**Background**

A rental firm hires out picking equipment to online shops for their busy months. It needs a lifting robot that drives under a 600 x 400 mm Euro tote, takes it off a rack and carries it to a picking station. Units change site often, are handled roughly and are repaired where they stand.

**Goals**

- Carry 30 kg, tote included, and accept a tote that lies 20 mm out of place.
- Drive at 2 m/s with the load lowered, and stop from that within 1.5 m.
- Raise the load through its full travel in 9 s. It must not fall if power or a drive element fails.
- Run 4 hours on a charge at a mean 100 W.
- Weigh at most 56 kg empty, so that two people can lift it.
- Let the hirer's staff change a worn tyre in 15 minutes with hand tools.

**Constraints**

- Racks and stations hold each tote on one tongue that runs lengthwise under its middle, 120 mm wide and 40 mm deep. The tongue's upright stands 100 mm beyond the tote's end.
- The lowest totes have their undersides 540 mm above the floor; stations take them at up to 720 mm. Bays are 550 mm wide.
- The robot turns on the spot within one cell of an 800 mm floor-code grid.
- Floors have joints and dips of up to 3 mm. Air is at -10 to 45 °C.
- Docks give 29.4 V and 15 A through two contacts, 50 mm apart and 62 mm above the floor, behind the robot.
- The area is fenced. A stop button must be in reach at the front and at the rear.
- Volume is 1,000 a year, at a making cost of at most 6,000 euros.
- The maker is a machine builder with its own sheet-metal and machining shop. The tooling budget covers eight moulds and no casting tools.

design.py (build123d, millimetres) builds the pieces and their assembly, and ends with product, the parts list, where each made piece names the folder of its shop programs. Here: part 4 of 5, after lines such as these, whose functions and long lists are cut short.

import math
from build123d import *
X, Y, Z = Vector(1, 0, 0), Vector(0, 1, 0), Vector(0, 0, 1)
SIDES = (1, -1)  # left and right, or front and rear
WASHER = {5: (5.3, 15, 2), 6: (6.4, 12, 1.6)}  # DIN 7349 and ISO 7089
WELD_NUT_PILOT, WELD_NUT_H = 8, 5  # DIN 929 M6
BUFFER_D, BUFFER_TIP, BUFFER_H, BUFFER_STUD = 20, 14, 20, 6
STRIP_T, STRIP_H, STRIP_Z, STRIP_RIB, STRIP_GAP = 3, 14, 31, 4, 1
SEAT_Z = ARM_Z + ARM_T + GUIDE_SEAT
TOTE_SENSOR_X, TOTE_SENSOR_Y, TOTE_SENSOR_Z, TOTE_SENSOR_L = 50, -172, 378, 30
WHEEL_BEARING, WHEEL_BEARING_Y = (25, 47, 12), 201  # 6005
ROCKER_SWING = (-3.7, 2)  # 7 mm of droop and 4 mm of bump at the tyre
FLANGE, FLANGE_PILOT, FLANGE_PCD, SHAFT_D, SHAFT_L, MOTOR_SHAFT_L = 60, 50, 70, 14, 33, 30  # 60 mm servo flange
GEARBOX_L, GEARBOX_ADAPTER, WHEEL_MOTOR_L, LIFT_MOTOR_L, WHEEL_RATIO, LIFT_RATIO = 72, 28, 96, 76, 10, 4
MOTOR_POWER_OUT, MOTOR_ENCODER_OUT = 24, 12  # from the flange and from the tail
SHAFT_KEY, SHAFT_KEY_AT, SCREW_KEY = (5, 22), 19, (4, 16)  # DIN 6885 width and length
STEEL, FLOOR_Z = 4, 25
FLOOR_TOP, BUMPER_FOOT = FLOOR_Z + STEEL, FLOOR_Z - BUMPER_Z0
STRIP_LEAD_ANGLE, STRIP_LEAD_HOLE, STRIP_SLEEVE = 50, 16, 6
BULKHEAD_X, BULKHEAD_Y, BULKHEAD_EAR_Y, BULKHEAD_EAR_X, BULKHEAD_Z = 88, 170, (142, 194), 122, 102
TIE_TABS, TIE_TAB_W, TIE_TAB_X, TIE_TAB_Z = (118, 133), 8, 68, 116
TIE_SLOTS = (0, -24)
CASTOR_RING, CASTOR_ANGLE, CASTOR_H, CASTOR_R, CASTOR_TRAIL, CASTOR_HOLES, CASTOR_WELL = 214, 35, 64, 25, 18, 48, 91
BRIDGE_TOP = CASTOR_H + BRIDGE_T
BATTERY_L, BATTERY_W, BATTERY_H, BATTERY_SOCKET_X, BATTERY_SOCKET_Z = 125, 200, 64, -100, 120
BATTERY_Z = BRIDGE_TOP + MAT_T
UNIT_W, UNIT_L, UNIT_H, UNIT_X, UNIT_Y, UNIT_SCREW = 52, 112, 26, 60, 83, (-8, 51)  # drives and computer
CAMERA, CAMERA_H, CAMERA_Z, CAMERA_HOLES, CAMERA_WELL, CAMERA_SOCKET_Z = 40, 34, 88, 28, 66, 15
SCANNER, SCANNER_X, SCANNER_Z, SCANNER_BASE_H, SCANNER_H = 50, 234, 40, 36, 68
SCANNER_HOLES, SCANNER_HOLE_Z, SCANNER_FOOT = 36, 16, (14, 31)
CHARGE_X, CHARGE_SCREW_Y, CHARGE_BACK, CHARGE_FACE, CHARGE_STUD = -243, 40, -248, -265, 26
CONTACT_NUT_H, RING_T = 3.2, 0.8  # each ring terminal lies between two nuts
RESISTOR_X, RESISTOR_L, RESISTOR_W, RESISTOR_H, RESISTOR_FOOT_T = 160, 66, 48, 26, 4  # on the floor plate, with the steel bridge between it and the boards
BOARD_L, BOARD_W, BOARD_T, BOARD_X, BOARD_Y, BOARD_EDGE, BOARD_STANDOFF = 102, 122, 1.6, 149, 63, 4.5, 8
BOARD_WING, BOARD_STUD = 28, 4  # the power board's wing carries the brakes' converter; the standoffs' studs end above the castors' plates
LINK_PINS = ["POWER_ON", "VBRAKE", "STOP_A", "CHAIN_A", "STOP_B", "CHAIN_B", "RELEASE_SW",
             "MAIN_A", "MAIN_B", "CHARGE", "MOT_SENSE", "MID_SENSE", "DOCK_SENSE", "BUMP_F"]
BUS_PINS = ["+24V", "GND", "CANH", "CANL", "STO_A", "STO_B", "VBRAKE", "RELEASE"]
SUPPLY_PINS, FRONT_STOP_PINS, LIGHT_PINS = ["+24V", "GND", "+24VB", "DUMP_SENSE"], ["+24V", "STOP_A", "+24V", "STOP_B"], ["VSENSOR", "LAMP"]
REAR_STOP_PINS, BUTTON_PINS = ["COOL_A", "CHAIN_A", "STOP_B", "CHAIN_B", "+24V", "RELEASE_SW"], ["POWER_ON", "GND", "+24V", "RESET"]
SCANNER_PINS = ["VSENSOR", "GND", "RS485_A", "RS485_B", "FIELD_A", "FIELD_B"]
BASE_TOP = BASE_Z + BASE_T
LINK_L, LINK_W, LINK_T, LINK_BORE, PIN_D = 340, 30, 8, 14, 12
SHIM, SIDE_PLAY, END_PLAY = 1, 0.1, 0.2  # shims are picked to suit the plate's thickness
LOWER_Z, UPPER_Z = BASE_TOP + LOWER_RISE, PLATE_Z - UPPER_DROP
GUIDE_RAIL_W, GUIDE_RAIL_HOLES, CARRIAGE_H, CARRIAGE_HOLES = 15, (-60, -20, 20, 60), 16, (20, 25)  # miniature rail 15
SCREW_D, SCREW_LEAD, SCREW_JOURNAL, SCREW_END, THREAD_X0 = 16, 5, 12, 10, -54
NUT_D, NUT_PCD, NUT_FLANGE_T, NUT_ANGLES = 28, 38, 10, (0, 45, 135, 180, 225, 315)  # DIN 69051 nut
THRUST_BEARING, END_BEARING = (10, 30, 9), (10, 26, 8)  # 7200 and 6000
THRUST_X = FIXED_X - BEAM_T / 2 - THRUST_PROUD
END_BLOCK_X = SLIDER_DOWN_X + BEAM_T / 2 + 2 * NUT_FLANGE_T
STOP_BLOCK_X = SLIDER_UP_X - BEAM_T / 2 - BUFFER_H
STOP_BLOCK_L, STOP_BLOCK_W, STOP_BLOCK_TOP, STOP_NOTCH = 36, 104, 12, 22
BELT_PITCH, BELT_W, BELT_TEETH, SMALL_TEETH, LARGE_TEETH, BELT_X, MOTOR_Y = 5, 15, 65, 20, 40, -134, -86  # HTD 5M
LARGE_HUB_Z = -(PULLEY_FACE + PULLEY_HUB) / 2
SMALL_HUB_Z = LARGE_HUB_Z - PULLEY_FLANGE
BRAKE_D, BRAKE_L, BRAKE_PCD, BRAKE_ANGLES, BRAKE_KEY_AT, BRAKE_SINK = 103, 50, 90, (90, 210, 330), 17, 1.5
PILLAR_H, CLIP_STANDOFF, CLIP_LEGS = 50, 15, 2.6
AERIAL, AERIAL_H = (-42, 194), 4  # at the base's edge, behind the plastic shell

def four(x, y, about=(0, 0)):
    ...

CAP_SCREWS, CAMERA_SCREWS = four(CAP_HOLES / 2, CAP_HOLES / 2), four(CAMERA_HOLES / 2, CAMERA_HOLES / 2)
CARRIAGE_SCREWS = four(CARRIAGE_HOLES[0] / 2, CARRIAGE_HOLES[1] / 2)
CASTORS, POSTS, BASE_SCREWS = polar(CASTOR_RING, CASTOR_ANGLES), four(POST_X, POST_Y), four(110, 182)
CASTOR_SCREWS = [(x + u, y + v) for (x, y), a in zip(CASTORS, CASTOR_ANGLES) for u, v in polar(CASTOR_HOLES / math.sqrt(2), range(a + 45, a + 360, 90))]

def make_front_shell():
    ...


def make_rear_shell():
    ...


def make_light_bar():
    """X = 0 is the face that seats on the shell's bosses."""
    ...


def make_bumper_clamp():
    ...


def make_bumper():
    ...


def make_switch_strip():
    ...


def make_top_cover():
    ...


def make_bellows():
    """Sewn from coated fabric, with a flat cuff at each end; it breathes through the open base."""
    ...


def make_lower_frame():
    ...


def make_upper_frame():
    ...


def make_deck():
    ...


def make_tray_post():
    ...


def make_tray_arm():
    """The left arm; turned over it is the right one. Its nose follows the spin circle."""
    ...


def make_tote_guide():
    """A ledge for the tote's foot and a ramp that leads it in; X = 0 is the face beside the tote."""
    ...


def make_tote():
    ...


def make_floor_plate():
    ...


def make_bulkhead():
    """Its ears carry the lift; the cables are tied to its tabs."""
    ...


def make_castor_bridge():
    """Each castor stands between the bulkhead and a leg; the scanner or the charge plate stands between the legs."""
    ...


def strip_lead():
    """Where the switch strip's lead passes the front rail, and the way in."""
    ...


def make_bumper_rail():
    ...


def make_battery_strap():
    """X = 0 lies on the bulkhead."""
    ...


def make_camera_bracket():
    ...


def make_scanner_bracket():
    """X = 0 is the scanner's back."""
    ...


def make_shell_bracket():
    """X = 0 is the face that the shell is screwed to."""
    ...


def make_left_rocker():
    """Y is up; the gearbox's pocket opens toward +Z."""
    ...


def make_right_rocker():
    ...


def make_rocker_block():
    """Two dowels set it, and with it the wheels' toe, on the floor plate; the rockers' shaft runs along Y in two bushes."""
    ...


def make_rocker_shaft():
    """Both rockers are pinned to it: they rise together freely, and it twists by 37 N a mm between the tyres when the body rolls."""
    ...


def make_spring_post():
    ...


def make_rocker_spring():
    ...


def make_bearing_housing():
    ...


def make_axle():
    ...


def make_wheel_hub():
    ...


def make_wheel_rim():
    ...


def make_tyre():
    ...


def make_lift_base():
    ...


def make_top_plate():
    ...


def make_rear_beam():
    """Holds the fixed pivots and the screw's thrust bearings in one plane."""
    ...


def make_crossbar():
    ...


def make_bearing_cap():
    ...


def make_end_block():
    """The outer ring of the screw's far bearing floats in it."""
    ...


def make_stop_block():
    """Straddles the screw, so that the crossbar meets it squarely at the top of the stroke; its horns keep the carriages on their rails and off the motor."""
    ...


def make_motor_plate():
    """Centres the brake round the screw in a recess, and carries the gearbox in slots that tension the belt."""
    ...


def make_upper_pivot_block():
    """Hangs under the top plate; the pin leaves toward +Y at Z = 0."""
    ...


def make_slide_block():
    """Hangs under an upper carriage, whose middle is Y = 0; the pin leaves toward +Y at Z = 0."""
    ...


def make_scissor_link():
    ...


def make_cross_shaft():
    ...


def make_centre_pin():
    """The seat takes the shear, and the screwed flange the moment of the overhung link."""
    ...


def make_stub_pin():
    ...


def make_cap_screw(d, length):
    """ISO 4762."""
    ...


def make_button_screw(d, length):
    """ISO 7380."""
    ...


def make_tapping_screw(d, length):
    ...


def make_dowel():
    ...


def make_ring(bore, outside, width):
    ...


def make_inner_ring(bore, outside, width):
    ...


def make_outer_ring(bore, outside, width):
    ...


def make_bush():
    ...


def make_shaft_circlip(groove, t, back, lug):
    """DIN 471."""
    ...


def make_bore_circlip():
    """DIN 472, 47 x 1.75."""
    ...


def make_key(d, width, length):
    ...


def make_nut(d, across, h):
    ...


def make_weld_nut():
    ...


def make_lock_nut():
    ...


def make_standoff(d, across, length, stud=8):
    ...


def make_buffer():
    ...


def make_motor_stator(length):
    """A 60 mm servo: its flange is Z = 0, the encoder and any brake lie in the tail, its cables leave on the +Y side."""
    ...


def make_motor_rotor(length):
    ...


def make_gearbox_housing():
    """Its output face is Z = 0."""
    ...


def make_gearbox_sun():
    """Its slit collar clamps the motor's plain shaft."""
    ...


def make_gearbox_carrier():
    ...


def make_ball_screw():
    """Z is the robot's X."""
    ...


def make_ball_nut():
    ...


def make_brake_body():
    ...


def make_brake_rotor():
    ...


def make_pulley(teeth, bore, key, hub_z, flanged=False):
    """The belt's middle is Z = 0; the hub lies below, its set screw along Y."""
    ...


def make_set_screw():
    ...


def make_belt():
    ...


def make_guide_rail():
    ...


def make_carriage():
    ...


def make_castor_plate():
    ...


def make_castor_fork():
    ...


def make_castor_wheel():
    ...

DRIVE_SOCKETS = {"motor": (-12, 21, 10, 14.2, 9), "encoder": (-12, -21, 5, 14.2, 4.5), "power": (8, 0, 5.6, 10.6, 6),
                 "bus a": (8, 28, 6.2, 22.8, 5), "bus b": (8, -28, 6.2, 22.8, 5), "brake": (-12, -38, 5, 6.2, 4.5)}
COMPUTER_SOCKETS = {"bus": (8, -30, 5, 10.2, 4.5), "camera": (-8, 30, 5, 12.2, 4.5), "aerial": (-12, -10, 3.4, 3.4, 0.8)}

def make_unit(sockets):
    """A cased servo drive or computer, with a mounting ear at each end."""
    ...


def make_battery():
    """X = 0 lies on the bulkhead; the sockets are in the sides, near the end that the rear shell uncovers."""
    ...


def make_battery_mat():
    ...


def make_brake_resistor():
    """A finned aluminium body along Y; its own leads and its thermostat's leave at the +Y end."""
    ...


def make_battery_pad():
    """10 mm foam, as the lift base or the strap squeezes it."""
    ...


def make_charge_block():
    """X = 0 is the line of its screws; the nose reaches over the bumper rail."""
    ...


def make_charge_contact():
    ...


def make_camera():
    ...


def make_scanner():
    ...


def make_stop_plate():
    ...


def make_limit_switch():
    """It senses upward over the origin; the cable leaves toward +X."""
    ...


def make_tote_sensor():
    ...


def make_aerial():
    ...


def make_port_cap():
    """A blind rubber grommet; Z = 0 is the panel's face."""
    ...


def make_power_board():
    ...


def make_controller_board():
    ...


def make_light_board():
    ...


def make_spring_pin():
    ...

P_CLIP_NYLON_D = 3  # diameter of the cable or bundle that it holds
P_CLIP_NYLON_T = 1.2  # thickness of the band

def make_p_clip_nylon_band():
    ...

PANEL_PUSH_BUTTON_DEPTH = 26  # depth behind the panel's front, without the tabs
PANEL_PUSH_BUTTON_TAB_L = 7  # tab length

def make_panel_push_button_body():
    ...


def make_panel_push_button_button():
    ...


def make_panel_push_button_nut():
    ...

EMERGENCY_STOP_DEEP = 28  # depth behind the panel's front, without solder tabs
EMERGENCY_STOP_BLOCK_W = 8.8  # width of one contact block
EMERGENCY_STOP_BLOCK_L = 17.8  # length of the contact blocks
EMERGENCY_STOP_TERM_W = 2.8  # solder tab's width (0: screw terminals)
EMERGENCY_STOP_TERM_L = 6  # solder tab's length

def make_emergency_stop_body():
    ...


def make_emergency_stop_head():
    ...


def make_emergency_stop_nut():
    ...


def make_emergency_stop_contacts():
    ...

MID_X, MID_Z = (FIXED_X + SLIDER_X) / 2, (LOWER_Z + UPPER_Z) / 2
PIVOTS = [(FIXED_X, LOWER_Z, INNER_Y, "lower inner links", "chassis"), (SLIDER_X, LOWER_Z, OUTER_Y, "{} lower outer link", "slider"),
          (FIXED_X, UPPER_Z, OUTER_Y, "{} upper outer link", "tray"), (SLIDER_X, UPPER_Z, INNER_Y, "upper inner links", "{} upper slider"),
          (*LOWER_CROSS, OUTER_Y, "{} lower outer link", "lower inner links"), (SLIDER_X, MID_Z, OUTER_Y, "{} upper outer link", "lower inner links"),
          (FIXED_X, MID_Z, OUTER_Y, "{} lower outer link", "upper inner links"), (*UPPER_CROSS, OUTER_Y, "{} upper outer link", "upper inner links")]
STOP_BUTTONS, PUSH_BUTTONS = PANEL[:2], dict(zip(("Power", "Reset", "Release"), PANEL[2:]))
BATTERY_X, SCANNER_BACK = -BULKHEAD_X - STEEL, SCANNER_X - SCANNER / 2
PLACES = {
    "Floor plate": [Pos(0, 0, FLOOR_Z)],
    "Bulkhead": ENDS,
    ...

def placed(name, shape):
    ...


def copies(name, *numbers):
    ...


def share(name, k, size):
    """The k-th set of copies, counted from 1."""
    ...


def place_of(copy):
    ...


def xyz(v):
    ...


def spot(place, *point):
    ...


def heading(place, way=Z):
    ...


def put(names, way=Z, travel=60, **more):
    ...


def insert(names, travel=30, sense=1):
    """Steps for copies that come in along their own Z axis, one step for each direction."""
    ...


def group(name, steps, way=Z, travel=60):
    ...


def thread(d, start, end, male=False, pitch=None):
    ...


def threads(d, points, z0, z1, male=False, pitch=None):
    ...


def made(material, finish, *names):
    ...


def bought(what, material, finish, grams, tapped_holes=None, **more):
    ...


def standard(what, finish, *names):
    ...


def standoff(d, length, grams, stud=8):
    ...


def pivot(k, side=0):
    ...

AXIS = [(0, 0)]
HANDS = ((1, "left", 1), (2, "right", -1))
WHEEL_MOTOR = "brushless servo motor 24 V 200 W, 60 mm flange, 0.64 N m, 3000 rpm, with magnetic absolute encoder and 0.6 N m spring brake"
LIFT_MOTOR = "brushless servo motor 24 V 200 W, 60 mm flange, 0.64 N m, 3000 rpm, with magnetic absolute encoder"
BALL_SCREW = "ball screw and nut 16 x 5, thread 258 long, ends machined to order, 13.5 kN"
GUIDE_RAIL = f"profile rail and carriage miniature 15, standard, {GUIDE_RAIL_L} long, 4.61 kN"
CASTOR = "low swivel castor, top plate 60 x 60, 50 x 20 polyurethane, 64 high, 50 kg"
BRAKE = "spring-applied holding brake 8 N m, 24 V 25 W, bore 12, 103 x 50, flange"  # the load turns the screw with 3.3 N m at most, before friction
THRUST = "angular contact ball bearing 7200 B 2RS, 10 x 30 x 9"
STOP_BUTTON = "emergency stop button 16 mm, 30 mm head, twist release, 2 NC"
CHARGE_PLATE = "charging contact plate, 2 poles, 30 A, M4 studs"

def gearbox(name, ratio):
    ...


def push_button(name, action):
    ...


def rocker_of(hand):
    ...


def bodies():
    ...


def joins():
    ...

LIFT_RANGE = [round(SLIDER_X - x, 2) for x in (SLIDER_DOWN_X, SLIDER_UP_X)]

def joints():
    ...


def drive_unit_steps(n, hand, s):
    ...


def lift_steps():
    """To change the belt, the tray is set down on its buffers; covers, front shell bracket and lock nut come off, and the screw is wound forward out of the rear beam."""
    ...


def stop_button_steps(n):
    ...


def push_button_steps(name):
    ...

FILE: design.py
def assembly_order():
    walls = [step for n, s in enumerate(SIDES, 1) for step in group(f"bulkhead {n}", put(f"Bulkhead-{n}") + insert(share("Weld nut", n, 2)) + put(f"Castor bridge-{n}", X * s))]
    weldment = put("Floor plate-1") + walls + put(copies("Bumper rail"), Z, 120)
    castors = [step for k in range(1, 5) for step in put([f"Castor {part}-{k}" for part in ("plate", "fork", "wheel")], -Z)]
    for k, (x, _) in enumerate(CASTOR_SCREWS):  # the wheel is swung round to reach the screw that it trails under
        swung = {"aside": {f"Castor wheel-{k // 4 + 1}": [2 * CASTOR_TRAIL, 0, 0]}} if x < CASTORS[k // 4][0] - CASTOR_R else {}
        castors += put(f"Castor washer-{k + 1}", -Z, **swung) + put(f"Castor screw-{k + 1}", -Z, **swung)
    units = [{"put": [name], "path": [heading(place_of(name), X * -20), [0, 0, 130]]} for name in [*copies("Servo drive", 1, 2), "Navigation computer-1"]]
    units += [{"put": ["Brake resistor-1"], "path": [[70, 0, 0], [0, 0, 80]]}] + insert(copies("Resistor screw"), 60)
    sensors = (group("charge plate", put(["Charge block-1", *copies("Charge contact")]) + insert(copies("Contact nut", 1, 2)), Z, 120)
               + group("camera", put("Camera bracket-1") + put("Floor camera-1", Y) + insert(copies("Sensor screw", 1, 2, 3, 4)), Z, 130)
               + group("scanner", put("Scanner bracket-1") + put("Laser scanner-1", X) + insert(copies("Sensor screw", 5, 6)), Z, 130) + insert(copies("Unit screw") + copies("Foot screw")))
    bumpers = (put("Switch strip-1", X, 240) + put("Switch strip-2", -X, 240)
               + put("Bumper-1", X, 240) + put("Bumper-2", -X, 240) + put(copies("Bumper clamp"), -Z) + insert(copies("Bumper screw")))
    wheels = (insert(copies("Buffer", 1, 2)) + [step for hand in HANDS for step in drive_unit_steps(*hand)] + put("Rocker shaft-1", Y, 450) + insert(copies("Spring pin"), 40)
              + put(copies("Rocker spring")) + put(copies("Spring post"), Z, 120) + insert(copies("Floor screw")))
    boards = (insert(copies("Board standoff")) + [{"put": ["Power board-1"], "path": [[0, 0, 34], [28, 0, 0], [0, 0, 60]]}] + put("Controller board-1", Z, 80) + insert(copies("Board screw"))
              + put("Battery mat-1") + put("Battery-1", -X, 200) + insert(copies("Battery pad")) + put("Battery strap-1", -X, 200) + insert(copies("Strap screw"))
              + insert(copies("Contact nut", 3, 4), 10))
    front = put("Front shell-1") + stop_button_steps(1) + put("Light bar-1", -X) + put("Light board-1", -X) + insert(copies("Light screw"))
    rear = put("Rear shell-1") + stop_button_steps(2) + [step for name in PUSH_BUTTONS for step in push_button_steps(name)] + insert(["Port cap-1"])
    skin = (put(copies("Shell bracket")) + insert(copies("Bracket screw")) + insert(copies("Pillar"))
            + group("front shell", front, X, 300) + group("rear shell", rear, -X, 300) + insert(copies("Shell screw"))
            + put("Top cover-1", Z, 260)
            + group("bellows", put("Lower bellows frame-1") + put("Bellows-1") + put("Upper bellows frame-1"), Z, 260) + insert(copies("Cover screw")))
    tray = group("deck", put("Deck-1") + put(copies("Tray post")) + insert(copies("Post screw, thread lock"))) + insert(copies("Deck screw") + copies("Frame screw"))
    for n, hand, _ in HANDS:
        tray += group(f"{hand} arm", put(f"Tray arm-{n}") + put(share("Tote guide", n, 4)) + insert(share("Guide screw", n, 8)))
    return weldment + castors + units + sensors + wheels + bumpers + boards + lift_steps() + skin + tray + insert(copies("Arm screw")) + put("Tote-1", Z, 80)


# ---------------------------------------------------------------- Wiring
PLUGS = {"motor": "Mini-Fit 2x3", "encoder": "JST PH 6", "power": "XT30", "bus a": "JST XH 8", "bus b": "JST XH 8", "bus": "JST PH 4",
         "brake": "JST PH 2", "camera": "JST PH 5", "aerial": "U.FL"}
LEFT, RIGHT, LIFT, COMPUTER = range(4)
SENSOR_CABLE = {"kind": "3x0.1 flex robot cable", "d": P_CLIP_NYLON_D}


def terminal(copy, by, point, out, row=None, **more):
    """An end on a copy, given in the piece's own coordinates."""
    place = place_of(copy)
    return {"on": copy, "by": by, "at": spot(place, *point), "out": heading(place, out), **({"row": heading(place, row)} if row else {}), **more}


def socket(unit, name, row=Y, **more):
    copy, sockets = ("Navigation computer-1", COMPUTER_SOCKETS) if unit == COMPUTER else (f"Servo drive-{unit + 1}", DRIVE_SOCKETS)
    return terminal(copy, PLUGS[name], (*sockets[name][:2], UNIT_H), Z, row, keyed="label", **more)


def header(board, number, **more):
    return {"board": f"{board} board-1", "ref": f"J{number}", "keyed": "label", **more}


def tie(x, y, way, r):
    """A bundle of radius r, tied down on one of a bulkhead's tabs."""
    return {"tie": f"Bulkhead-{1 if x > 0 else 2}", "at": [x, y, TIE_TAB_Z + r], "along": xyz(way)}


def taped(copy, point, way):
    return {"by": "tape", "on": copy, "at": xyz(point), "along": xyz(way)}


def breakout(point, way):
    return {"at": xyz(point), "along": xyz(way)}


def wires(a, b, size, *cores, first=(1, 1)):
    """Pin to pin in turn; a core is net, colour and amps."""
    return [[net, f"{a}.{first[0] + k}", f"{b}.{first[1] + k}", f"{size} {colour}", amps] for k, (net, colour, amps) in enumerate(cores)]


def power_pair(a, b, net, size="AWG16 silicone", amps=10):
    return wires(a, b, size, ("GND", "black", amps), (net, "red", amps))


def bus(a, b, count=len(BUS_PINS)):
    colours, amps = ("red", "black", "yellow", "green", "orange", "violet", "brown", "blue"), (0.6, 1.9, 0.05, 0.05, 0.03, 0.03, 1.3, 0.3)
    return wires(a, b, "AWG24", *zip(BUS_PINS[:count], colours, amps))


def harness(name, after, ends, runs, holds=None, **contents):
    return {"name": name, "after": after, "ends": ends, "holds": holds or {}, "runs": runs, **contents}


def covered(cover, *via):
    return {"via": list(via), "cover": cover}


def stop_tabs(n):
    copy, x, y = f"Emergency stop contacts-{n}", EMERGENCY_STOP_BLOCK_W / 2, EMERGENCY_STOP_BLOCK_L / 2 - 0.8 * EMERGENCY_STOP_TERM_W
    z = -EMERGENCY_STOP_DEEP - EMERGENCY_STOP_TERM_L
    return terminal(copy, "spade 2.8", (0, 0, z), -Z, X, pins={str(k): spot(place_of(copy), *p, z) for k, p in enumerate(four(x, y), 1)})


def button_tabs(name):
    return terminal(f"{name} button body-1", "spade 2.8", (0, 0, -PANEL_PUSH_BUTTON_DEPTH - PANEL_PUSH_BUTTON_TAB_L), -Z, X, pitch=8)


def sensor_cable(net):
    return [{**SENSOR_CABLE, "from": "sensor", "to": "board", "cores": [["VSENSOR", "1", "1", "brown", 0.03], ["GND", "2", "2", "blue", 0.03], [net, "3", "3", "black", 0.01]]}]


def motor_leads(unit, name, stator, length, out, after, power_way, encoder_way):
    """The motor's own power and encoder leads; out is the side of its outlets that they leave."""
    start = Y * (FLANGE / 2 + 5) + out * 10
    phases = wires("motor", "drive", "AWG16 silicone", ("U", "red", 10), ("V", "white", 10), ("W", "black", 10))
    brake = wires("motor", "drive", "AWG24", ("BRAKE+", "brown", 0.3), ("BRAKE-", "blue", 0.3), first=(4, 4)) if unit != LIFT else []
    encoder = wires("motor", "drive", "AWG28 flex", ("+5V", "red", 0.15), ("GND", "black", 0.15),
                    ("CLOCK+", "green", 0.02), ("CLOCK-", "yellow", 0.02), ("DATA+", "white", 0.02), ("DATA-", "grey", 0.02))
    return [harness(f"{name} {kind}", after, {"motor": terminal(stator, "lead", start + Z * z, out), "drive": socket(unit, kind, **rating)},
                    [covered(cover, "motor", *way, "drive")], wires=cores)
            for kind, z, cover, way, cores, rating in (("motor", -MOTOR_POWER_OUT, "braid", power_way, phases + brake, {"amps": 11}),  # Mini-Fit Plus HCS contacts
                                                       ("encoder", MOTOR_ENCODER_OUT - length, "twisted", encoder_way, encoder, {}))]


def battery_socket(by, side, **more):
    return terminal("Battery-1", by, (BATTERY_SOCKET_X, side * BATTERY_W / 2, BATTERY_SOCKET_Z - BATTERY_Z), Y * side, Z, **more)


def power_harnesses(after):
    return [
        harness("Battery lead", after, {"battery": battery_socket("XT90", 1), "board": header("Power", 1)},
                [covered("braid", "battery", 135, [-180, 140, 120], [-130, 138, 122], "rear", 156, "front", 100, [135, 124, 133], "board")],
                {"rear": tie(-78, TIE_TABS[1], X, 5.4), "front": tie(78, TIE_TABS[1], X, 5.4)}, wires=power_pair("battery", "board", "VBAT", "6 mm2 silicone", 28)),
        harness("Left drive power", after, {"board": header("Power", 2), "drive": socket(LEFT, "power")}, [["board", 105, [92, 60, 116], [70, 72, 95], "drive"]],
                wires=power_pair("board", "drive", "VLEFT")),
        harness("Right drive power", after, {"board": header("Power", 3), "drive": socket(RIGHT, "power")}, [["board", 75, [98, 30, 114], "t1", 25, "t2", 90, [78, -62, 100], "drive"]],
                {f"t{k}": {"tie": "Bulkhead-1", "at": [BULKHEAD_X + STEEL / 2, y, BULKHEAD_Z + 3], "along": xyz(-Y)} for k, y in enumerate(TIE_SLOTS, 1)},
                wires=power_pair("board", "drive", "VRIGHT")),
        harness("Controller supply", after, {"power": header("Power", 10), "control": header("Controller", 12)}, [["power", 45, [171, 0, 112], "control"]],
                wires=wires("power", "control", "AWG20", *zip(SUPPLY_PINS, ("red", "black", "brown", "white"), (1.6, 2.75, 1.75, 0.01)))),
        harness("Brake resistor", after, {"resistor": terminal("Brake resistor-1", "lead", (0, RESISTOR_L / 2, 9), Y), "board": header("Power", 9),
                                          "thermostat": terminal("Brake resistor-1", "lead", (0, RESISTOR_L / 2, 21), Y), "chain": header("Power", 11)},
                [["resistor", 49, [168, 50, 36], "tape", 135, [212, 48, 48], [213, 47, 76], [206, 32, 114], "board"],
                 covered("twisted", "thermostat", 135, [176, 52, 50], [205, 52, 56], [208, 50, 76], [203, 42, 102], "chain")], {"tape": taped("Floor plate-1", (194, 52, FLOOR_TOP + 3), X)},
                wires=wires("resistor", "board", "AWG16 silicone", ("VDUMP", "red", 5), ("DUMP", "brown", 5))
                + wires("thermostat", "chain", "AWG24 silicone", ("STOP_A", "white", 0.02), ("COOL_A", "blue", 0.02))),
        *motor_leads(LEFT, "Left wheel", "Wheel motor stator-1", WHEEL_MOTOR_L, -X, after, [80, [42, 100, 106]], [100, [50, 44, 104]]),
        *motor_leads(RIGHT, "Right wheel", "Wheel motor stator-2", WHEEL_MOTOR_L, X, after, [92, [42, -86, 108]], [135, [44, -42, 108], [58, -80, 96]]),
    ]


def lift_harnesses(after):
    """Plugged on the bench, before the scissor goes on; the motor's leads cross the screw on top of the stop block."""
    motor, encoder = motor_leads(LIFT, "Lift", "Lift motor stator-1", LIFT_MOTOR_L, -X, after, [110, [-8, -30, 208], "tape", 125, [-14, 60, 212], [-46, 72, 220]],
                                 [110, [20, -30, 204], "tape", 80, [6, 58, 200]])
    for lead, x, r in ((motor, -26, 3.4), (encoder, -10, 1.5)):
        lead["holds"] = {"tape": taped("Stop block-1", (STOP_BLOCK_X + x, 26, LOWER_Z + STOP_BLOCK_TOP + r), Y)}
    brake = harness("Lift brake", after, {"brake": terminal("Lift brake body-1", "lead", (32, 6, BRAKE_L), Z), "drive": socket(LIFT, "brake")},
                    [covered("twisted", "brake", 70, [-22, 42, 187], [-10, 62, 190], "drive")], wires=wires("brake", "drive", "AWG24", ("BRAKE+", "brown", 1.1), ("BRAKE-", "blue", 1.1)))
    return [motor, encoder, brake]


# Each shell harness: the end and the side of its plug pair, and its nets, colours and amps
SHELL_WIRING = {"Rear stop": (-1, 1, REAR_STOP_PINS, ("orange", "brown", "violet", "grey", "red", "blue"), [0.02] * 4 + [0.6] * 2),
                "Rear buttons": (-1, -1, BUTTON_PINS, ("white", "black", "red", "blue"), [0.01] * 4),
                "Front panel": (1, -1, FRONT_STOP_PINS + LIGHT_PINS, ("red", "orange", "red", "violet", "brown", "green"), [0.03] * 6)}


def shell_plug(name, half, mates):
    """One half of a plug pair beside a bulkhead; a hand reaches it from the side when the shell is drawn off by 120 mm."""
    end, side, nets, _, _ = SHELL_WIRING[name]
    return {"by": f"Micro-Fit 2x{len(nets) // 2}", "at": [end * (8 - BATTERY_X), side * 184, 84], "out": xyz(Y * side * half), "row": xyz(Z), "mates": mates}


def service_loop(end, side):
    """It lies on the floor plate, between the castor's well and the rail."""
    return covered("braid", "tape", 190, *[[end * x, side * y, z] for x, y, z in ((156, 200, 60), (144, 186, 38), (134, 210, 34), (106, 223, 44), (101, 224, 72))], "plug")


def shell_cores(name):
    return list(zip(*SHELL_WIRING[name][2:]))


def shell_harnesses():
    """Fitted to the shells on the bench; each hangs in a service loop between its tape and its plug."""
    found = []
    for name, loom, s, (a, b), count, short in (("Rear stop", "Left loom", 1, (stop_tabs(2), button_tabs("Release")), 4, 110),
                                                ("Rear buttons", "Right loom", -1, (button_tabs("Power"), button_tabs("Reset")), 2, 125)):
        cores, (near, far) = shell_cores(name), "ab"[::s]
        found.append(harness(
            name, "Port cap-1", {"a": a, "b": b, "plug": {**shell_plug(name, 1, f"{loom}.plug"), "after": "@rear shell"}},
            [[near, short, [-128, s * 150, 90], [-140, s * 196, 112], "tape"], [far, 150, [-146, s * 114, 92], [-134, s * 150, 104], [-146, s * 196, 118], "tape"], service_loop(-1, s)],
            {"tape": taped("Rear shell-1", (-152, s * 218, 96), -Z)},
            wires=wires("a", "plug", "AWG22", *cores[:count]) + wires("b", "plug", "AWG22", *cores[count:], first=(1, count + 1))))
    *stop, (supply, *rest), lamp = shell_cores("Front panel")
    return found + [harness(
        "Front panel", "Light screw-2", {"stop": stop_tabs(1), "light": header("Light", 1), "plug": {**shell_plug("Front panel", 1, "Front loom.plug"), "after": "@front shell"}},
        [["stop", 145, [146, -122, 98], [136, -156, 108], [144, -198, 116], "tape"], covered("twisted", "light", 85, [228, -62, 122], "wall", 165, [206, -158, 124], [166, -202, 122], "tape"),
         service_loop(1, -1)],
        {"tape": taped("Front shell-1", (152, -218, 96), -Z), "wall": taped("Front shell-1", (243.5, -108.5, 122), (-0.41, -0.91, 0))},
        wires=wires("stop", "plug", "AWG22", *stop) + wires("light", "plug", "AWG24", (f"+24V>{supply}", *rest), lamp, first=(1, 5)))]


def looms(after):
    """One along each side, from the rear to the boards; both keep clear of the battery's way out."""
    point, way = strip_lead()
    strips = [terminal(f"Switch strip-{n}", "lead", point + way * STRIP_SLEEVE - Z * STRIP_Z, way) for n in (1, 2)]
    rings = [terminal(f"Charge contact-{n}", "ring M4", (CHARGE_BACK + CONTACT_NUT_H - CHARGE_FACE, 0, 0), out, X) for n, out in ((1, Y), (2, Vector(0, 0.8, -0.6)))]
    inner, outer = TIE_TABS
    left = harness(
        "Left loom", after,
        {"plus": rings[0], "minus": rings[1], "plug": shell_plug("Rear stop", -1, "Rear stop.plug"), "charge": header("Power", 5), "stop": header("Power", 6), "outlet": header("Power", 4),
         "drive": socket(LEFT, "bus a"), "lift": socket(LIFT, "bus b", after="@lift"), "supply": socket(LIFT, "power", after="@lift")},
        [["plus", 42, "back"], ["minus", 100, [-241, 22, 48], "back"], ["back", 85, [-238, 98, 64], [-224, 108, 77], "corner", 61, "side", 100, [-116, 134, 86], [-106, 124, 114], "rear"],
         ["plug", 24, "tape", 80, [-102, 130, 98], [-98, 120, 116], "rear"], covered("spiral", "rear", 53, "b1", 59, "b2", 47, "front"),
         ["supply", 125, [-46, 108, 204], [-52, 120, 170], "b1"], covered("twisted", "lift", 115, [-20, 106, 198], [-36, 120, 170], "b1"), covered("twisted", "b2", 90, [60, 110, 104], "drive"),
         ["front", 65, [100, 104, 112], "stop"], ["front", 58, [108, 117, 126], "charge"], ["front", 85, [102, 104, 126], [110, 84, 122], "outlet"]],
        {"back": taped("Bumper rail-2", (-248, 72, 51), (0.28, 0.96, 0)), "corner": taped("Castor bridge-2", (-198, 109, BRIDGE_TOP + 4.7), X),
         "side": taped("Castor bridge-2", (-142, 124, BRIDGE_TOP + 4.7), (0.92, 0.39, 0)), "tape": taped("Bulkhead-2", (BATTERY_X - 2.4, 154, 84), -Y),
         "rear": tie(-78, inner, X, 5), "b1": breakout((-26, inner + 2, 126), X), "b2": breakout((32, inner + 2, 126), X), "front": tie(78, inner, X, 5.6)},
        wires=[["VDOCK", "plus.1", "charge.2", "AWG12 silicone red", 15], ["GND", "minus.1", "charge.1", "AWG12 silicone black", 15], *power_pair("outlet", "supply", "VLIFT"),
               *bus("drive", "lift", 7), *wires("plug", "stop", "AWG22", *shell_cores("Rear stop"))])  # the release button doesn't reach the lift's brake
    right = harness(
        "Right loom", after,
        {"plug": shell_plug("Rear buttons", -1, "Rear buttons.plug"), "strip": strips[1], "buttons": header("Controller", 10), "bumper": header("Controller", 11, fitted_in_place=True),
         "drive": socket(RIGHT, "bus b"), "battery": battery_socket("JST PH 4", -1, keyed="label")},
        [["strip", 100, [-154, -178, 52], [-150, -150, 76], "side", 90, [-110, -134, 84], [-106, -134, 112], "rear"], ["plug", 24, "tape", 65, [-100, -136, 98], "rear"],
         covered("twisted", "battery", 135, [-182, -122, 120], "rear"), covered("spiral", "rear", 116, "b", 43, "front"),
         covered("twisted", "b", 95, [62, -118, 106], "drive"), ["front", 60, "buttons"], ["front", 80, [102, -112, 120], "bumper"]],
        {"side": taped("Castor bridge-2", (-130, -134, BRIDGE_TOP + 1.2), X), "tape": taped("Bulkhead-2", (BATTERY_X - 2, -154, 84), Y),
         "rear": tie(-78, -outer, X, 2.6), "b": breakout((36, -outer, 120), X), "front": tie(78, -outer, X, 2.4)},
        wires=[*wires("plug", "buttons", "AWG22", *shell_cores("Rear buttons")), *wires("strip", "bumper", "AWG26", ("BUMP_R", "white", 0.01), ("GND", "black", 0.01)),
               *[[*wire[:4], 0.05] for wire in bus("drive", "battery", 4)[1:]]])
    front = harness("Front bumper", after, {"strip": strips[0], "board": header("Power", 7, fitted_in_place=True)}, [covered("twisted", "strip", 140, [156, 180, 54], [160, 164, 94], [170, 138, 104], "board")],
                    wires=wires("strip", "board", "AWG26", ("BUMP_F", "white", 0.01), ("GND", "black", 0.01)))
    cores = shell_cores("Front panel")
    panel = harness(
        "Front loom", after, {"plug": shell_plug("Front panel", -1, "Front panel.plug"), "stop": header("Controller", 4), "light": header("Controller", 5)},
        [["plug", 24, "tape", 90, [104, -134, 96], [122, -116, 114], "b"], ["b", 46, "stop"], covered("twisted", "b", 100, [168, -56, 114], "light")],
        {"tape": taped("Bulkhead-1", (2.4 - BATTERY_X, -154, 84), Y), "b": breakout((132, -96, 116), (0.5, 0.87, 0))},
        wires=wires("plug", "stop", "AWG22", *cores[:4]) + wires("plug", "light", "AWG24", *cores[4:], first=(5, 1)))
    return [left, right, front, panel]


def signal_harnesses(after):
    colours = ("red", "black", "orange", "violet", "brown", "grey", "blue", "yellow", "green", "white") * 2
    clips = {f"c{k}": {"by": f"Cable clip-{k}", "at": spot(place, 0, 0, P_CLIP_NYLON_D / 2 + P_CLIP_NYLON_T), "along": heading(place, Y)} for k, place in enumerate(PLACES["Cable clip"], 1)}
    return [
        harness("Board link", after, {"power": header("Power", 8), "control": header("Controller", 1)}, [covered("braid", "power", 145, [180, 74, 116], [177, 0, 118], "control")],
                wires=wires("power", "control", "AWG24", *zip(LINK_PINS, colours, [0.5] * len(LINK_PINS)))),
        harness("CAN left", after, {"board": header("Controller", 2), "drive": socket(LEFT, "bus b")},
                [covered("twisted", "board", 140, [90, -12, 116], [74, 30, 96], "drive")], wires=bus("board", "drive")),
        harness("CAN right", after, {"board": header("Controller", 3), "drive": socket(RIGHT, "bus a")}, [covered("twisted", "board", 95, [90, -52, 110], "drive")], wires=bus("board", "drive")),
        harness("CAN computer", after, {"computer": socket(COMPUTER, "bus"), "drive": socket(LIFT, "bus a", after="@lift")},
                [covered("twisted", "computer", 170, [-66, 106, 118], [-70, 119, 146], [-70, 116, 186], "drive")], wires=[[*wire[:4], 0.4] for wire in bus("drive", "computer", 4)]),
        harness("Camera", after, {"camera": terminal("Floor camera-1", "JST PH 5", (-CAMERA / 2, 0, CAMERA_SOCKET_Z), -X, Y), "computer": socket(COMPUTER, "camera")},
                [covered("twisted", "camera", 95, [-46, 20, 98], "computer")],
                wires=wires("camera", "computer", "AWG28", ("+5V", "red", 0.4), ("D-", "white", 0.02), ("D+", "green", 0.02), ("GND", "black", 0.4), ("TRIGGER", "yellow", 0.01))),
        harness("Scanner", after, {"scanner": terminal("Laser scanner-1", "lead", (4, -SCANNER / 2, 16), -Y), "board": header("Controller", 6)},
                [covered("twisted", "scanner", 115, [240, -42, 66], [234, -52, 92], [206, -61, 108], "board")],
                wires=wires("scanner", "board", "AWG26", *zip(SCANNER_PINS, ("brown", "blue", "white", "grey", "orange", "violet"), (0.15, 0.15, 0.02, 0.02, 0.03, 0.03)))),
        *[harness(f"{net.title()} limit", "@lift", {"sensor": terminal(f"Limit switch-{n}", "lead", (21, 0, 2.5), X), "board": header("Controller", 6 + n)},
                  [["sensor", 100, "board"]], cables=sensor_cable(net)) for n, net in ((1, "LOW"), (2, "HIGH"))],
        harness("Tote sensor", "@lift", {"sensor": terminal("Tote sensor-1", "lead", (0, 0, 0), -Z), "board": header("Controller", 9)},
                [["board", 150, [136, -142, 146], [116, -156, 162], "c1", 155, "c2", 155, [-145, -157, 182], "c3", 173, "c4", 160, [146, -161, MID_Z], "c5", 173, "c6",
                  155, [-145, -166, 364], "c7", 85, "c8", 95, [24, -170, 356], "sensor"]], clips, cables=sensor_cable("TOTE")),
        harness("Aerial", after, {"aerial": terminal("Wi-Fi aerial-1", "U.FL", (-14, 0, AERIAL_H), Z, X, exit=xyz(-Y), after="Wi-Fi aerial-1"),
                                  "computer": socket(COMPUTER, "aerial", X, exit=xyz(Y))},
                [["computer", 140, [-50, 116, 76], [-56, 144, 112], [-56, 146, 148], "tape", 30, "aerial"]], {"tape": {**taped("Lift base-1", (-56, 164, BASE_TOP + 0.6), Y), "after": "@lift"}},
                cables=[{"kind": "micro coax", "d": 1.13, "from": "computer", "to": "aerial"}]),
    ]


def harnesses():
    after = "Battery strap-1"
    return power_harnesses(after) + looms(after) + signal_harnesses(after) + lift_harnesses("Drive screw-2") + shell_harnesses()


if __name__ == "__main__":
    assembly = Compound(children=[
        *placed("Floor plate", make_floor_plate()),  # Floor plate
        *placed("Bulkhead", make_bulkhead()),  # Bulkhead
        *placed("Weld nut", make_weld_nut()),  # Weld nut
        *placed("Castor bridge", make_castor_bridge()),  # Castor bridge
        *placed("Bumper rail", make_bumper_rail()),  # Bumper rail
        *placed("Castor plate", make_castor_plate()),  # Castor plate
        *placed("Castor fork", make_castor_fork()),  # Castor fork
        *placed("Castor wheel", make_castor_wheel()),  # Castor wheel
        *placed("Castor washer", make_ring(*WASHER[5])),  # Castor washer
        *placed("Castor screw", make_button_screw(5, 8)),  # Castor screw
        *placed("Left rocker", make_left_rocker()),  # Left rocker
        *placed("Right rocker", make_right_rocker()),  # Right rocker
        *placed("Rocker block", make_rocker_block()),  # Rocker block
        *placed("Rocker shaft", make_rocker_shaft()),  # Rocker shaft
        *placed("Spring pin", make_spring_pin()),  # Spring pin
        *placed("Spring post", make_spring_post()),  # Spring post
        *placed("Rocker spring", make_rocker_spring()),  # Rocker spring
        *placed("Floor screw", make_button_screw(6, 16)),  # Floor screw
        *placed("Buffer", make_buffer()),  # Buffer
        *placed("Bearing housing", make_bearing_housing()),  # Bearing housing
        *placed("Housing screw", make_cap_screw(5, 20)),  # Housing screw
        *placed("Wheel bearing outer ring", make_outer_ring(*WHEEL_BEARING)),  # Wheel bearing outer ring
        *placed("Wheel bearing inner ring", make_inner_ring(*WHEEL_BEARING)),  # Wheel bearing inner ring
        *placed("Housing circlip", make_bore_circlip()),  # Housing circlip
        *placed("Axle", make_axle()),  # Axle
        *placed("Axle circlip", make_shaft_circlip(23.9, 1.2, 3, 4.4)),  # Axle circlip
        *placed("Wheel hub", make_wheel_hub()),  # Wheel hub
        *placed("Wheel rim", make_wheel_rim()),  # Wheel rim
        *placed("Tyre", make_tyre()),  # Tyre
        *placed("Wheel screw, thread lock", make_cap_screw(5, 10)),  # Wheel screw, thread lock
        *placed("Dowel", make_dowel()),  # Dowel
        *placed("Wheel gearbox housing", make_gearbox_housing()),  # Wheel gearbox housing
        *placed("Wheel gearbox sun", make_gearbox_sun()),  # Wheel gearbox sun
        *placed("Wheel gearbox carrier", make_gearbox_carrier()),  # Wheel gearbox carrier
        *placed("Shaft key", make_key(SHAFT_D, *SHAFT_KEY)),  # Shaft key
        *placed("Wheel motor stator", make_motor_stator(WHEEL_MOTOR_L)),  # Wheel motor stator
        *placed("Wheel motor rotor", make_motor_rotor(WHEEL_MOTOR_L)),  # Wheel motor rotor
        *placed("Motor screw", make_cap_screw(5, 16)),  # Motor screw
        *placed("Collar screw", make_cap_screw(4, 12)),  # Collar screw
        *placed("Servo drive", make_unit(DRIVE_SOCKETS)),  # Servo drive
        *placed("Navigation computer", make_unit(COMPUTER_SOCKETS)),  # Navigation computer
        *placed("Unit screw", make_button_screw(4, 8)),  # Unit screw
        *placed("Drive screw", make_button_screw(4, 10)),  # Drive screw
        *placed("Foot screw", make_button_screw(4, 6)),  # Foot screw
        *placed("Camera bracket", make_camera_bracket()),  # Camera bracket
        *placed("Floor camera", make_camera()),  # Floor camera
        *placed("Scanner bracket", make_scanner_bracket()),  # Scanner bracket
        *placed("Laser scanner", make_scanner()),  # Laser scanner
        *placed("Sensor screw", make_cap_screw(3, 6)),  # Sensor screw
        *placed("Brake resistor", make_brake_resistor()),  # Brake resistor
        *placed("Resistor screw", make_button_screw(4, 8)),  # Resistor screw
        *placed("Charge block", make_charge_block()),  # Charge block
        *placed("Charge contact", make_charge_contact()),  # Charge contact
        *placed("Contact nut", make_nut(4, 7, CONTACT_NUT_H)),  # Contact nut
        *placed("Board standoff", make_standoff(3, 5.5, BOARD_STANDOFF, BOARD_STUD)),  # Board standoff
        *placed("Power board", make_power_board()),  # Power board
        *placed("Controller board", make_controller_board()),  # Controller board
        *placed("Board screw", make_cap_screw(3, 6)),  # Board screw
        *placed("Battery mat", make_battery_mat()),  # Battery mat
        *placed("Battery", make_battery()),  # Battery
        *placed("Battery pad", make_battery_pad()),  # Battery pad
        *placed("Battery strap", make_battery_strap()),  # Battery strap
        *placed("Strap screw", make_button_screw(4, 6)),  # Strap screw
        *placed("Lift base", make_lift_base()),  # Lift base
        *placed("Lift base washer", make_ring(*WASHER[6])),  # Lift base washer
        *placed("Lift base screw", make_button_screw(6, 20)),  # Lift base screw
        *placed("Guide rail", make_guide_rail()),  # Guide rail
        *placed("Guide carriage", make_carriage()),  # Guide carriage
        *placed("Rail screw", make_cap_screw(3, 10)),  # Rail screw
        *placed("Carriage screw", make_cap_screw(3, 35)),  # Carriage screw
        *placed("Rear beam", make_rear_beam()),  # Rear beam
        *placed("Crossbar", make_crossbar()),  # Crossbar
        *placed("End block", make_end_block()),  # End block
        *placed("Stop block", make_stop_block()),  # Stop block
        *placed("Motor plate", make_motor_plate()),  # Motor plate
        *placed("Block screw", make_button_screw(6, 20)),  # Block screw
        *placed("Ball screw", make_ball_screw()),  # Ball screw
        *placed("Ball nut", make_ball_nut()),  # Ball nut
        *placed("Nut screw", make_cap_screw(5, 20)),  # Nut screw
        *placed("Thrust bearing outer ring", make_outer_ring(*THRUST_BEARING)),  # Thrust bearing outer ring
        *placed("Thrust bearing inner ring", make_inner_ring(*THRUST_BEARING)),  # Thrust bearing inner ring
        *placed("Lock nut", make_lock_nut()),  # Lock nut
        *placed("Bearing cap", make_bearing_cap()),  # Bearing cap
        *placed("Bearing cap screw", make_button_screw(4, 12)),  # Bearing cap screw
        *placed("End bearing outer ring", make_outer_ring(*END_BEARING)),  # End bearing outer ring
        *placed("End bearing inner ring", make_inner_ring(*END_BEARING)),  # End bearing inner ring
        *placed("End circlip", make_shaft_circlip(9.6, 1, 1.8, 2.6)),  # End circlip
        *placed("Screw key", make_key(SCREW_JOURNAL, *SCREW_KEY)),  # Screw key
        *placed("Lift brake body", make_brake_body()),  # Lift brake body
        *placed("Lift brake rotor", make_brake_rotor()),  # Lift brake rotor
        *placed("Brake screw", make_cap_screw(5, 60)),  # Brake screw
        *placed("Large pulley", make_pulley(LARGE_TEETH, SCREW_JOURNAL, SCREW_KEY[0], LARGE_HUB_Z)),  # Large pulley
        *placed("Small pulley", make_pulley(SMALL_TEETH, SHAFT_D, SHAFT_KEY[0], SMALL_HUB_Z, flanged=True)),  # Small pulley
        *placed("Pulley set screw", make_set_screw()),  # Pulley set screw
        *placed("Timing belt", make_belt()),  # Timing belt
        *placed("Lift gearbox housing", make_gearbox_housing()),  # Lift gearbox housing
        *placed("Lift gearbox sun", make_gearbox_sun()),  # Lift gearbox sun
        *placed("Lift gearbox carrier", make_gearbox_carrier()),  # Lift gearbox carrier
        *placed("Gearbox screw", make_button_screw(5, 20)),  # Gearbox screw
        *placed("Lift motor stator", make_motor_stator(LIFT_MOTOR_L)),  # Lift motor stator
        *placed("Lift motor rotor", make_motor_rotor(LIFT_MOTOR_L)),  # Lift motor rotor
        *placed("Limit switch", make_limit_switch()),  # Limit switch
        *placed("Switch screw", make_cap_screw(3, 10)),  # Switch screw
        *placed("Scissor link", make_scissor_link()),  # Scissor link
        *placed("Stub pin", make_stub_pin()),  # Stub pin

        *placed("Centre pin", make_centre_pin()),  # Centre pin
        *placed("Centre pin screw", make_button_screw(5, 12)),  # Centre pin screw
        *placed("Cross shaft", make_cross_shaft()),  # Cross shaft
        *placed("Bush", make_bush()),  # Bush
        *placed("Shim", make_ring(PIN_D + 0.1, 18, SHIM)),  # Shim
        *placed("Pivot circlip", make_shaft_circlip(11.5, 1, 1.8, 3.3)),  # Pivot circlip
        *placed("Top plate", make_top_plate()),  # Top plate
        *placed("Upper pivot block", make_upper_pivot_block()),  # Upper pivot block
        *placed("Pivot block screw, thread lock", make_button_screw(5, 12)),  # Pivot block screw, thread lock
        *placed("Slide block", make_slide_block()),  # Slide block
        *placed("Clip standoff", make_standoff(4, 7, CLIP_STANDOFF)),  # Clip standoff
        *placed("Cable clip", make_p_clip_nylon_band()),  # Cable clip
        *placed("Clip screw", make_button_screw(4, 8)),  # Clip screw
        *placed("Tote sensor", make_tote_sensor()),  # Tote sensor
        *placed("Sensor nut", make_nut(12, 17, 4)),  # Sensor nut
        *placed("Shell bracket", make_shell_bracket()),  # Shell bracket
        *placed("Bracket screw", make_button_screw(4, 10)),  # Bracket screw
        *placed("Front shell", make_front_shell()),  # Front shell
        *placed("Rear shell", make_rear_shell()),  # Rear shell
        *placed("Shell screw", make_button_screw(4, 8)),  # Shell screw
        *placed("Light bar", make_light_bar()),  # Light bar
        *placed("Light board", make_light_board()),  # Light board
        *placed("Light screw", make_tapping_screw(2.9, 9.5)),  # Light screw
        *placed("Stop plate", make_stop_plate()),  # Stop plate
        *placed("Emergency stop body", make_emergency_stop_body()),  # Emergency stop body
        *placed("Emergency stop head", make_emergency_stop_head()),  # Emergency stop head
        *placed("Emergency stop contacts", make_emergency_stop_contacts()),  # Emergency stop contacts
        *placed("Emergency stop nut", make_emergency_stop_nut()),  # Emergency stop nut
        *placed("Power button body", make_panel_push_button_body()),  # Power button body
        *placed("Power button", make_panel_push_button_button()),  # Power button
        *placed("Power button nut", make_panel_push_button_nut()),  # Power button nut
        *placed("Reset button body", make_panel_push_button_body()),  # Reset button body
        *placed("Reset button", make_panel_push_button_button()),  # Reset button
        *placed("Reset button nut", make_panel_push_button_nut()),  # Reset button nut
        *placed("Release button body", make_panel_push_button_body()),  # Release button body
        *placed("Release button", make_panel_push_button_button()),  # Release button
        *placed("Release button nut", make_panel_push_button_nut()),  # Release button nut
        *placed("Port cap", make_port_cap()),  # Port cap
        *placed("Wi-Fi aerial", make_aerial()),  # Wi-Fi aerial
        *placed("Switch strip", make_switch_strip()),  # Switch strip
        *placed("Bumper", make_bumper()),  # Bumper
        *placed("Bumper clamp", make_bumper_clamp()),  # Bumper clamp
        *placed("Bumper screw", make_button_screw(4, 8)),  # Bumper screw
        *placed("Pillar", make_standoff(4, 10, PILLAR_H)),  # Pillar
        *placed("Top cover", make_top_cover()),  # Top cover
        *placed("Lower bellows frame", make_lower_frame()),  # Lower bellows frame
        *placed("Bellows", make_bellows()),  # Bellows
        *placed("Upper bellows frame", make_upper_frame()),  # Upper bellows frame
        *placed("Cover screw", make_button_screw(4, 16)),  # Cover screw
        *placed("Deck", make_deck()),  # Deck
        *placed("Deck screw", make_button_screw(5, 10)),  # Deck screw
        *placed("Frame screw", make_button_screw(4, 8)),  # Frame screw
        *placed("Tray post", make_tray_post()),  # Tray post
        *placed("Post screw, thread lock", make_button_screw(6, 16)),  # Post screw, thread lock
        *placed("Tray arm", make_tray_arm()),  # Tray arm
        *placed("Arm screw", make_button_screw(6, 20)),  # Arm screw
        *placed("Tote guide", make_tote_guide()),  # Tote guide
        *placed("Guide screw", make_tapping_screw(4.2, 19)),  # Guide screw
        *placed("Tote", make_tote()),  # Tote
    ])

    product = {
        "name": "Lifting tote-carrying warehouse robot",
        "yearly": 1000,
        "pieces": {
            **made("mild steel S235", "black paint", "Floor plate", "Bulkhead", "Castor bridge", "Bumper rail", "Bumper clamp"),
            **made("mild steel S235", "zinc steel", "Battery strap", "Camera bracket", "Scanner bracket", "Shell bracket", "Bearing cap"),
            **made("structural steel S355", "zinc steel", "Scissor link"),
            **made("alloy steel 42CrMo4", "blackened steel", "Rocker shaft", "Stub pin", "Centre pin", "Cross shaft"),
            **made("steel C45", "blackened steel", "Axle"),
            **made("free-cutting steel 11SMnPb30", "zinc steel", "Spring post"),
            **made("spring steel", "blackened steel", "Rocker spring"),
            **made("aluminium 6061-T6", "aluminium", "Left rocker", "Right rocker", "Rocker block", "Bearing housing", "Wheel hub", "Wheel rim", "Lift base", "Top plate", "Rear beam",
                   "Crossbar", "End block", "Stop block", "Motor plate", "Upper pivot block", "Slide block"),
            **made("aluminium 6061-T6", "black paint", "Deck", "Tray post", "Tray arm", "Lower bellows frame", "Upper bellows frame"),
            **made("PC-ABS", "#d2541a plastic", "Front shell", "Rear shell"),
            **made("PC-ABS", "#232323 plastic", "Top cover"),
            **made("PC", "#35e890 plastic", "Light bar"),
            **made("PA6", "black plastic", "Tote guide"),
            **made("TPU", "#262626 rubber", "Tyre"),
            **made("FR4", "green plastic", "Power board", "Controller board", "Light board"),
            **made("rubber EPDM", "#262626 rubber", "Bumper"),
            # Machine screws go in with medium thread lock; those through the shells and the cover have a nylon patch instead
            **standard("ISO4762 M3x10", "blackened steel", "Rail screw", "Switch screw"),
            **standard("ISO4762 M3x35", "blackened steel", "Carriage screw"),
            **standard("ISO4762 M3x6", "blackened steel", "Sensor screw", "Board screw"),
            **standard("ISO4762 M4x12", "blackened steel", "Collar screw"),
            **standard("ISO4762 M5x10", "blackened steel", "Wheel screw, thread lock"),
            **standard("ISO4762 M5x16", "blackened steel", "Motor screw"),
            **standard("ISO4762 M5x20", "blackened steel", "Nut screw", "Housing screw"),
            **standard("ISO4762 M5x60", "blackened steel", "Brake screw"),
            **standard("ISO7380 M4x10", "zinc steel", "Bracket screw", "Drive screw"),
            **standard("ISO7380 M4x12", "zinc steel", "Bearing cap screw"),
            **standard("ISO7380 M4x16", "zinc steel", "Cover screw"),
            **standard("ISO7380 M4x6", "zinc steel", "Foot screw", "Strap screw"),
            **standard("ISO7380 M4x8", "blackened steel", "Frame screw", "Bumper screw"),
            **standard("ISO7380 M4x8", "zinc steel", "Unit screw", "Resistor screw", "Clip screw", "Shell screw"),
            **standard("ISO7380 M5x10", "blackened steel", "Deck screw"),
            **standard("ISO7380 M5x12", "zinc steel", "Pivot block screw, thread lock", "Centre pin screw"),
            **standard("ISO7380 M5x20", "zinc steel", "Gearbox screw"),
            **standard("ISO7380 M5x8", "zinc steel", "Castor screw"),
            **standard("ISO7380 M6x16", "zinc steel", "Floor screw", "Post screw, thread lock"),
            **standard("ISO7380 M6x20", "blackened steel", "Arm screw"),
            **standard("ISO7380 M6x20", "zinc steel", "Lift base screw", "Block screw"),
            **standard("ISO7089 M6", "zinc steel", "Lift base washer"),
            **standard("ISO4032 M4", "brass", "Contact nut"),
            **standard("ISO4026 M4x6", "blackened steel", "Pulley set screw"),
            **standard("TAPPING 2.9x9.5", "zinc steel", "Light screw"),
            **standard("TAPPING 4.2x19", "blackened steel", "Guide screw"),
            **standard("ISO2338 5x12", "blackened steel", "Dowel"),
            # Both kinds are sealed on both sides (2RS)
            **standard("BEARING 6005", "bright steel", "Wheel bearing outer ring", "Wheel bearing inner ring"),
            **standard("BEARING 6000", "bright steel", "End bearing outer ring", "End bearing inner ring"),
            "Thrust bearing outer ring": bought(THRUST, "bearing steel", "bright steel", 22),
            "Thrust bearing inner ring": bought(THRUST, "bearing steel", "bright steel", 9),
            "Bush": bought("flanged composite bush 12 x 14 x 9, flange 20", "mild steel strip with sintered bronze and PTFE lining", "tin-plated steel", 4),
            "Shim": bought("shim ring DIN 988 12 x 18 x 1", "steel", "bright steel", 1.1),
            "Spring pin": bought("slotted spring pin ISO 8752 4 x 20, heavy duty, 11.24 kN", "spring steel", "oiled spring steel", 1.2),
            "Castor washer": bought("heavy washer DIN 7349 M5, 15 x 2", "steel", "zinc steel", 2.4),
            "Pivot circlip": bought("shaft circlip DIN 471 12 x 1, groove 11.5 x 1.1", "spring steel", "blackened steel", 0.5, flexible=True),
            "End circlip": bought("shaft circlip DIN 471 10 x 1, groove 9.6 x 1.1", "spring steel", "blackened steel", 0.4, flexible=True),
            "Axle circlip": bought("shaft circlip DIN 471 25 x 1.2, groove 23.9 x 1.3", "spring steel", "blackened steel", 1.9, flexible=True),
            "Housing circlip": bought("bore circlip DIN 472 47 x 1.75, groove 49.5 x 1.85", "spring steel", "blackened steel", 6.5, flexible=True),
            "Shaft key": bought("parallel key DIN 6885 A 5 x 5 x 22", "steel C45", "bright steel", 4.1),
            "Screw key": bought("parallel key DIN 6885 A 4 x 4 x 16", "steel C45", "bright steel", 1.9),
            "Weld nut": bought("hexagon weld nut DIN 929 M6, unplated", "mild steel S235", "black paint", 3, threads(6, AXIS, -0.8, WELD_NUT_H)),
            "Lock nut": bought("bearing lock nut M10 x 1, self-locking", "steel", "blackened steel", 9, threads(10, AXIS, 0, 10)),
            "Sensor nut": bought("lock nut M12 x 1", "PBT", "black plastic", 1, threads(12, AXIS, 0, 4)),
            "Board standoff": standoff(3, BOARD_STANDOFF, 1.5, BOARD_STUD),
            "Clip standoff": standoff(4, CLIP_STANDOFF, 5),
            "Pillar": standoff(4, PILLAR_H, 33),
            "Buffer": bought("rubber buffer with stud 20 x 20, M6 x 6", "rubber", "black rubber", 12, threads(6, AXIS, -BUFFER_STUD, 0, True)),
            "Cable clip": bought("nylon P-clip 3 mm, 10 wide, M4, black", "PA6", "black plastic", 0.5, flexible=True),
            "Castor plate": bought(CASTOR, "steel", "zinc steel", 86),
            "Castor fork": bought(CASTOR, "steel", "zinc steel", 90),
            "Castor wheel": bought(CASTOR, "polyurethane", "grey plastic", 45),
            "Wheel motor stator": bought(WHEEL_MOTOR, "aluminium", "black paint", 1000),
            "Wheel motor rotor": bought(WHEEL_MOTOR, "steel", "bright steel", 310),
            "Lift motor stator": bought(LIFT_MOTOR, "aluminium", "black paint", 680),
            "Lift motor rotor": bought(LIFT_MOTOR, "steel", "bright steel", 290),
            **gearbox("Wheel", WHEEL_RATIO),
            **gearbox("Lift", LIFT_RATIO),
            "Ball screw": bought(BALL_SCREW, "bearing steel", "bright steel", 500,
                                 threads(SCREW_D, AXIS, THREAD_X0, END_BLOCK_X + 2, True, SCREW_LEAD) + threads(SCREW_END, AXIS, THRUST_X - 12, THRUST_X + 2, True)),
            "Ball nut": bought(BALL_SCREW, "bearing steel", "grey steel", 220, threads(SCREW_D, AXIS, -40, NUT_FLANGE_T, pitch=SCREW_LEAD)),
            "Guide rail": bought(GUIDE_RAIL, "bearing steel", "ground steel", 159),
            "Guide carriage": bought(GUIDE_RAIL, "bearing steel", "ground steel", 59, threads(3, CARRIAGE_SCREWS, CARRIAGE_H, CARRIAGE_H - 4)),
            "Lift brake body": bought(BRAKE, "mild steel S235", "zinc steel", 1750),
            "Lift brake rotor": bought(BRAKE, "steel hub, aluminium disc with linings", "black linings", 150),
            "Large pulley": bought("timing pulley HTD 5M, 40 teeth, 15 mm belt, bore 12, keyway, no flanges", "aluminium 6061", "aluminium", 135,
                                   [thread(4, (0, SCREW_JOURNAL / 2, LARGE_HUB_Z), (0, SCREW_JOURNAL / 2 + 6, LARGE_HUB_Z))]),
            "Small pulley": bought("timing pulley HTD 5M, 20 teeth, 15 mm belt, bore 14, keyway", "aluminium 6061", "aluminium", 37,
                                   [thread(4, (0, SHAFT_D / 2, SMALL_HUB_Z), (0, SHAFT_D / 2 + 6, SMALL_HUB_Z))]),
            "Timing belt": bought(f"timing belt HTD 5M, 5 mm pitch, 15 wide, endless, {BELT_TEETH * BELT_PITCH} long", "rubber", "black rubber", 16, flexible=True),
            "Servo drive": bought("brushless servo drive 24 V, 15 A, 30 A peak, CANopen, two STO inputs, brake output with its own supply and a release input", "aluminium", "dark grey paint", 220),
            "Navigation computer": bought("fanless ARM computer 9 to 36 V 8 W with CAN, USB and Wi-Fi", "aluminium", "blue paint", 200),
            "Wi-Fi aerial": bought("self-adhesive on-metal Wi-Fi aerial 2.4 and 5 GHz with U.FL lead", "PET", "black plastic", 2),
            "Floor camera": bought("USB floor code camera with ring light, 5 V 2 W", "aluminium", "black paint", 90, threads(3, CAMERA_SCREWS, CAMERA_H, CAMERA_H - 6)),
            "Laser scanner": bought("2D obstacle laser scanner 50 x 50 x 68, 10 to 30 V 3 W, RS-485, switchable field sets, two PNP stop-field outputs", "PC", "black plastic", 130,
                                    [thread(3, (-SCANNER / 2, s * SCANNER_HOLES / 2, SCANNER_HOLE_Z), (6 - SCANNER / 2, s * SCANNER_HOLES / 2, SCANNER_HOLE_Z)) for s in SIDES]),
            "Battery": bought("lithium-ion battery pack 25.2 V 16.5 Ah with protection BMS, 30 A fuse, thermistor and CAN", "cells in an aluminium case", "dark blue paint", 3300),
            "Battery mat": bought("self-adhesive rubber mat 204 x 110 x 1", "rubber", "black rubber", 27),
            "Brake resistor": bought("aluminium-housed brake resistor 2.2 ohm 100 W, 1000 W for 1 s, with 120 C NC thermostat and leads", "aluminium", "gold anodised aluminium", 125),
            "Battery pad": bought("self-adhesive EPDM foam pad 160 x 30 x 10", "foam", "black foam", 7),
            "Charge block": bought(CHARGE_PLATE, "PA6-GF30", "black plastic", 70),
            "Charge contact": bought(CHARGE_PLATE, "copper", "copper", 8, [thread(4, (10, 0, 0), (CHARGE_STUD, 0, 0), True)]),
            "Emergency stop body": bought(STOP_BUTTON, "PA6", "black plastic", 5, threads(16, AXIS, -9.5, -0.5, True, 1)),
            "Emergency stop contacts": bought(STOP_BUTTON, "PA6", "grey plastic", 5),
            "Emergency stop nut": bought(STOP_BUTTON, "PA6", "grey plastic", 1.5, threads(16, AXIS, -5.9, -2, pitch=1)),
            "Emergency stop head": bought(STOP_BUTTON, "PA6", "red plastic", 6),
            "Stop plate": bought("yellow legend plate for a 16 mm stop button, 48 x 38", "PC", "#e0a010 plastic", 1),
            **push_button("Power", "latching"),
            **push_button("Reset", "momentary"),
            **push_button("Release", "momentary"),
            "Port cap": bought("blind rubber grommet for a 16 mm hole", "rubber", "black rubber", 1),
            "Switch strip": bought("self-adhesive safety edge ribbon switch 14 x 3 with 8k2 end resistor and lead", "TPE", "yellow plastic", 35),
            "Limit switch": bought("inductive limit switch, flat, 10 to 30 V, NPN, 5 mm on all metals", "PBT", "yellow plastic", 12),
            "Tote sensor": bought("diffuse photoelectric sensor M12, 10 to 30 V, NPN", "PBT", "black plastic", 10, threads(12, AXIS, 3, TOTE_SENSOR_L - 1, True)),
            "Bellows": bought("sewn lift bellows 562 x 488, 15 folds, 140 to 600 high, neoprene-coated nylon", "fabric", "#111111 fabric", 900),
            "Tote": bought("Euro container 600 x 400 x 280", "PP", "#5a5856 plastic", 2400, prop=True),
        },
        "bodies": bodies(),
        "joins": joins(),
        "joints": joints(),
        "loops": [{"between": [link.format(hand), pin.format(hand)], "at": pivot(k, s), "axis": xyz(Y)}
                  for k, (*_, link, pin) in enumerate(PIVOTS) for _, hand, s in HANDS if k in (1, 3, 7) or (k in (2, 6) and s < 0)],
        "stops": [{"joint": "lift", "at": LIFT_RANGE[0], "between": ["Cross shaft-2", "Buffer-5"]}, {"joint": "lift", "at": LIFT_RANGE[1], "between": ["Crossbar-1", "Buffer-9"]},
                  *[{"joint": f"{hand} rocker", "at": end, "between": [rocker_of(hand), f"Buffer-{n + 2 * k}"]} for n, hand, _ in HANDS for k, end in enumerate(ROCKER_SWING)]],
        "couples": [
            *[{"follows": f"{hand} rotor", "drive": f"{hand} wheel", "ratio": WHEEL_RATIO, "between": [f"Wheel gearbox sun-{n}", f"Wheel gearbox carrier-{n}"], "unit": True}
              for n, hand, _ in HANDS],
            {"follows": "ball screw", "drive": "lift", "ratio": 360 / SCREW_LEAD, "between": ["Ball screw-1", "Ball nut-1"], "unit": True},
            {"follows": "lift pulley", "drive": "ball screw", "between": ["Small pulley-1", "Large pulley-1"], "belt": "Timing belt-1"},
            {"follows": "lift rotor", "drive": "lift pulley", "ratio": LIFT_RATIO, "between": ["Lift gearbox sun-1", "Lift gearbox carrier-1"], "unit": True},
        ],
        # The slider's 105 mm raise the tray by 370 mm; 28 mm/s at the slider are 50 mm/s at the raised tray.
        # With 30 kg the slider is pulled with 4.2 kN at the bottom and 0.8 kN at the top.
        "drives": [
            *[{"joint": f"{hand} wheel", "by": [f"Wheel motor stator-{n}", f"Wheel motor rotor-{n}"], "rated": 6, "peak": 15, "speed": 1530, "brake": True} for n, hand, _ in HANDS],
            {"joint": "lift", "by": ["Lift motor stator-1", "Lift motor rotor-1"], "rated": 5200, "peak": 8000, "speed": 28, "brake": True},
        ],
        "tools": [{"on": "Tote guide-1", "at": [0, 0, SEAT_Z], "payload_kg": 30}],
        "rolls": {"along": [1, 0, 0], "wheels": [[f"{hand} wheel", f"Tyre-{n}"] for n, hand, _ in HANDS] + [[f"castor wheel {k}", f"Castor wheel-{k}"] for k in range(1, 5)]},
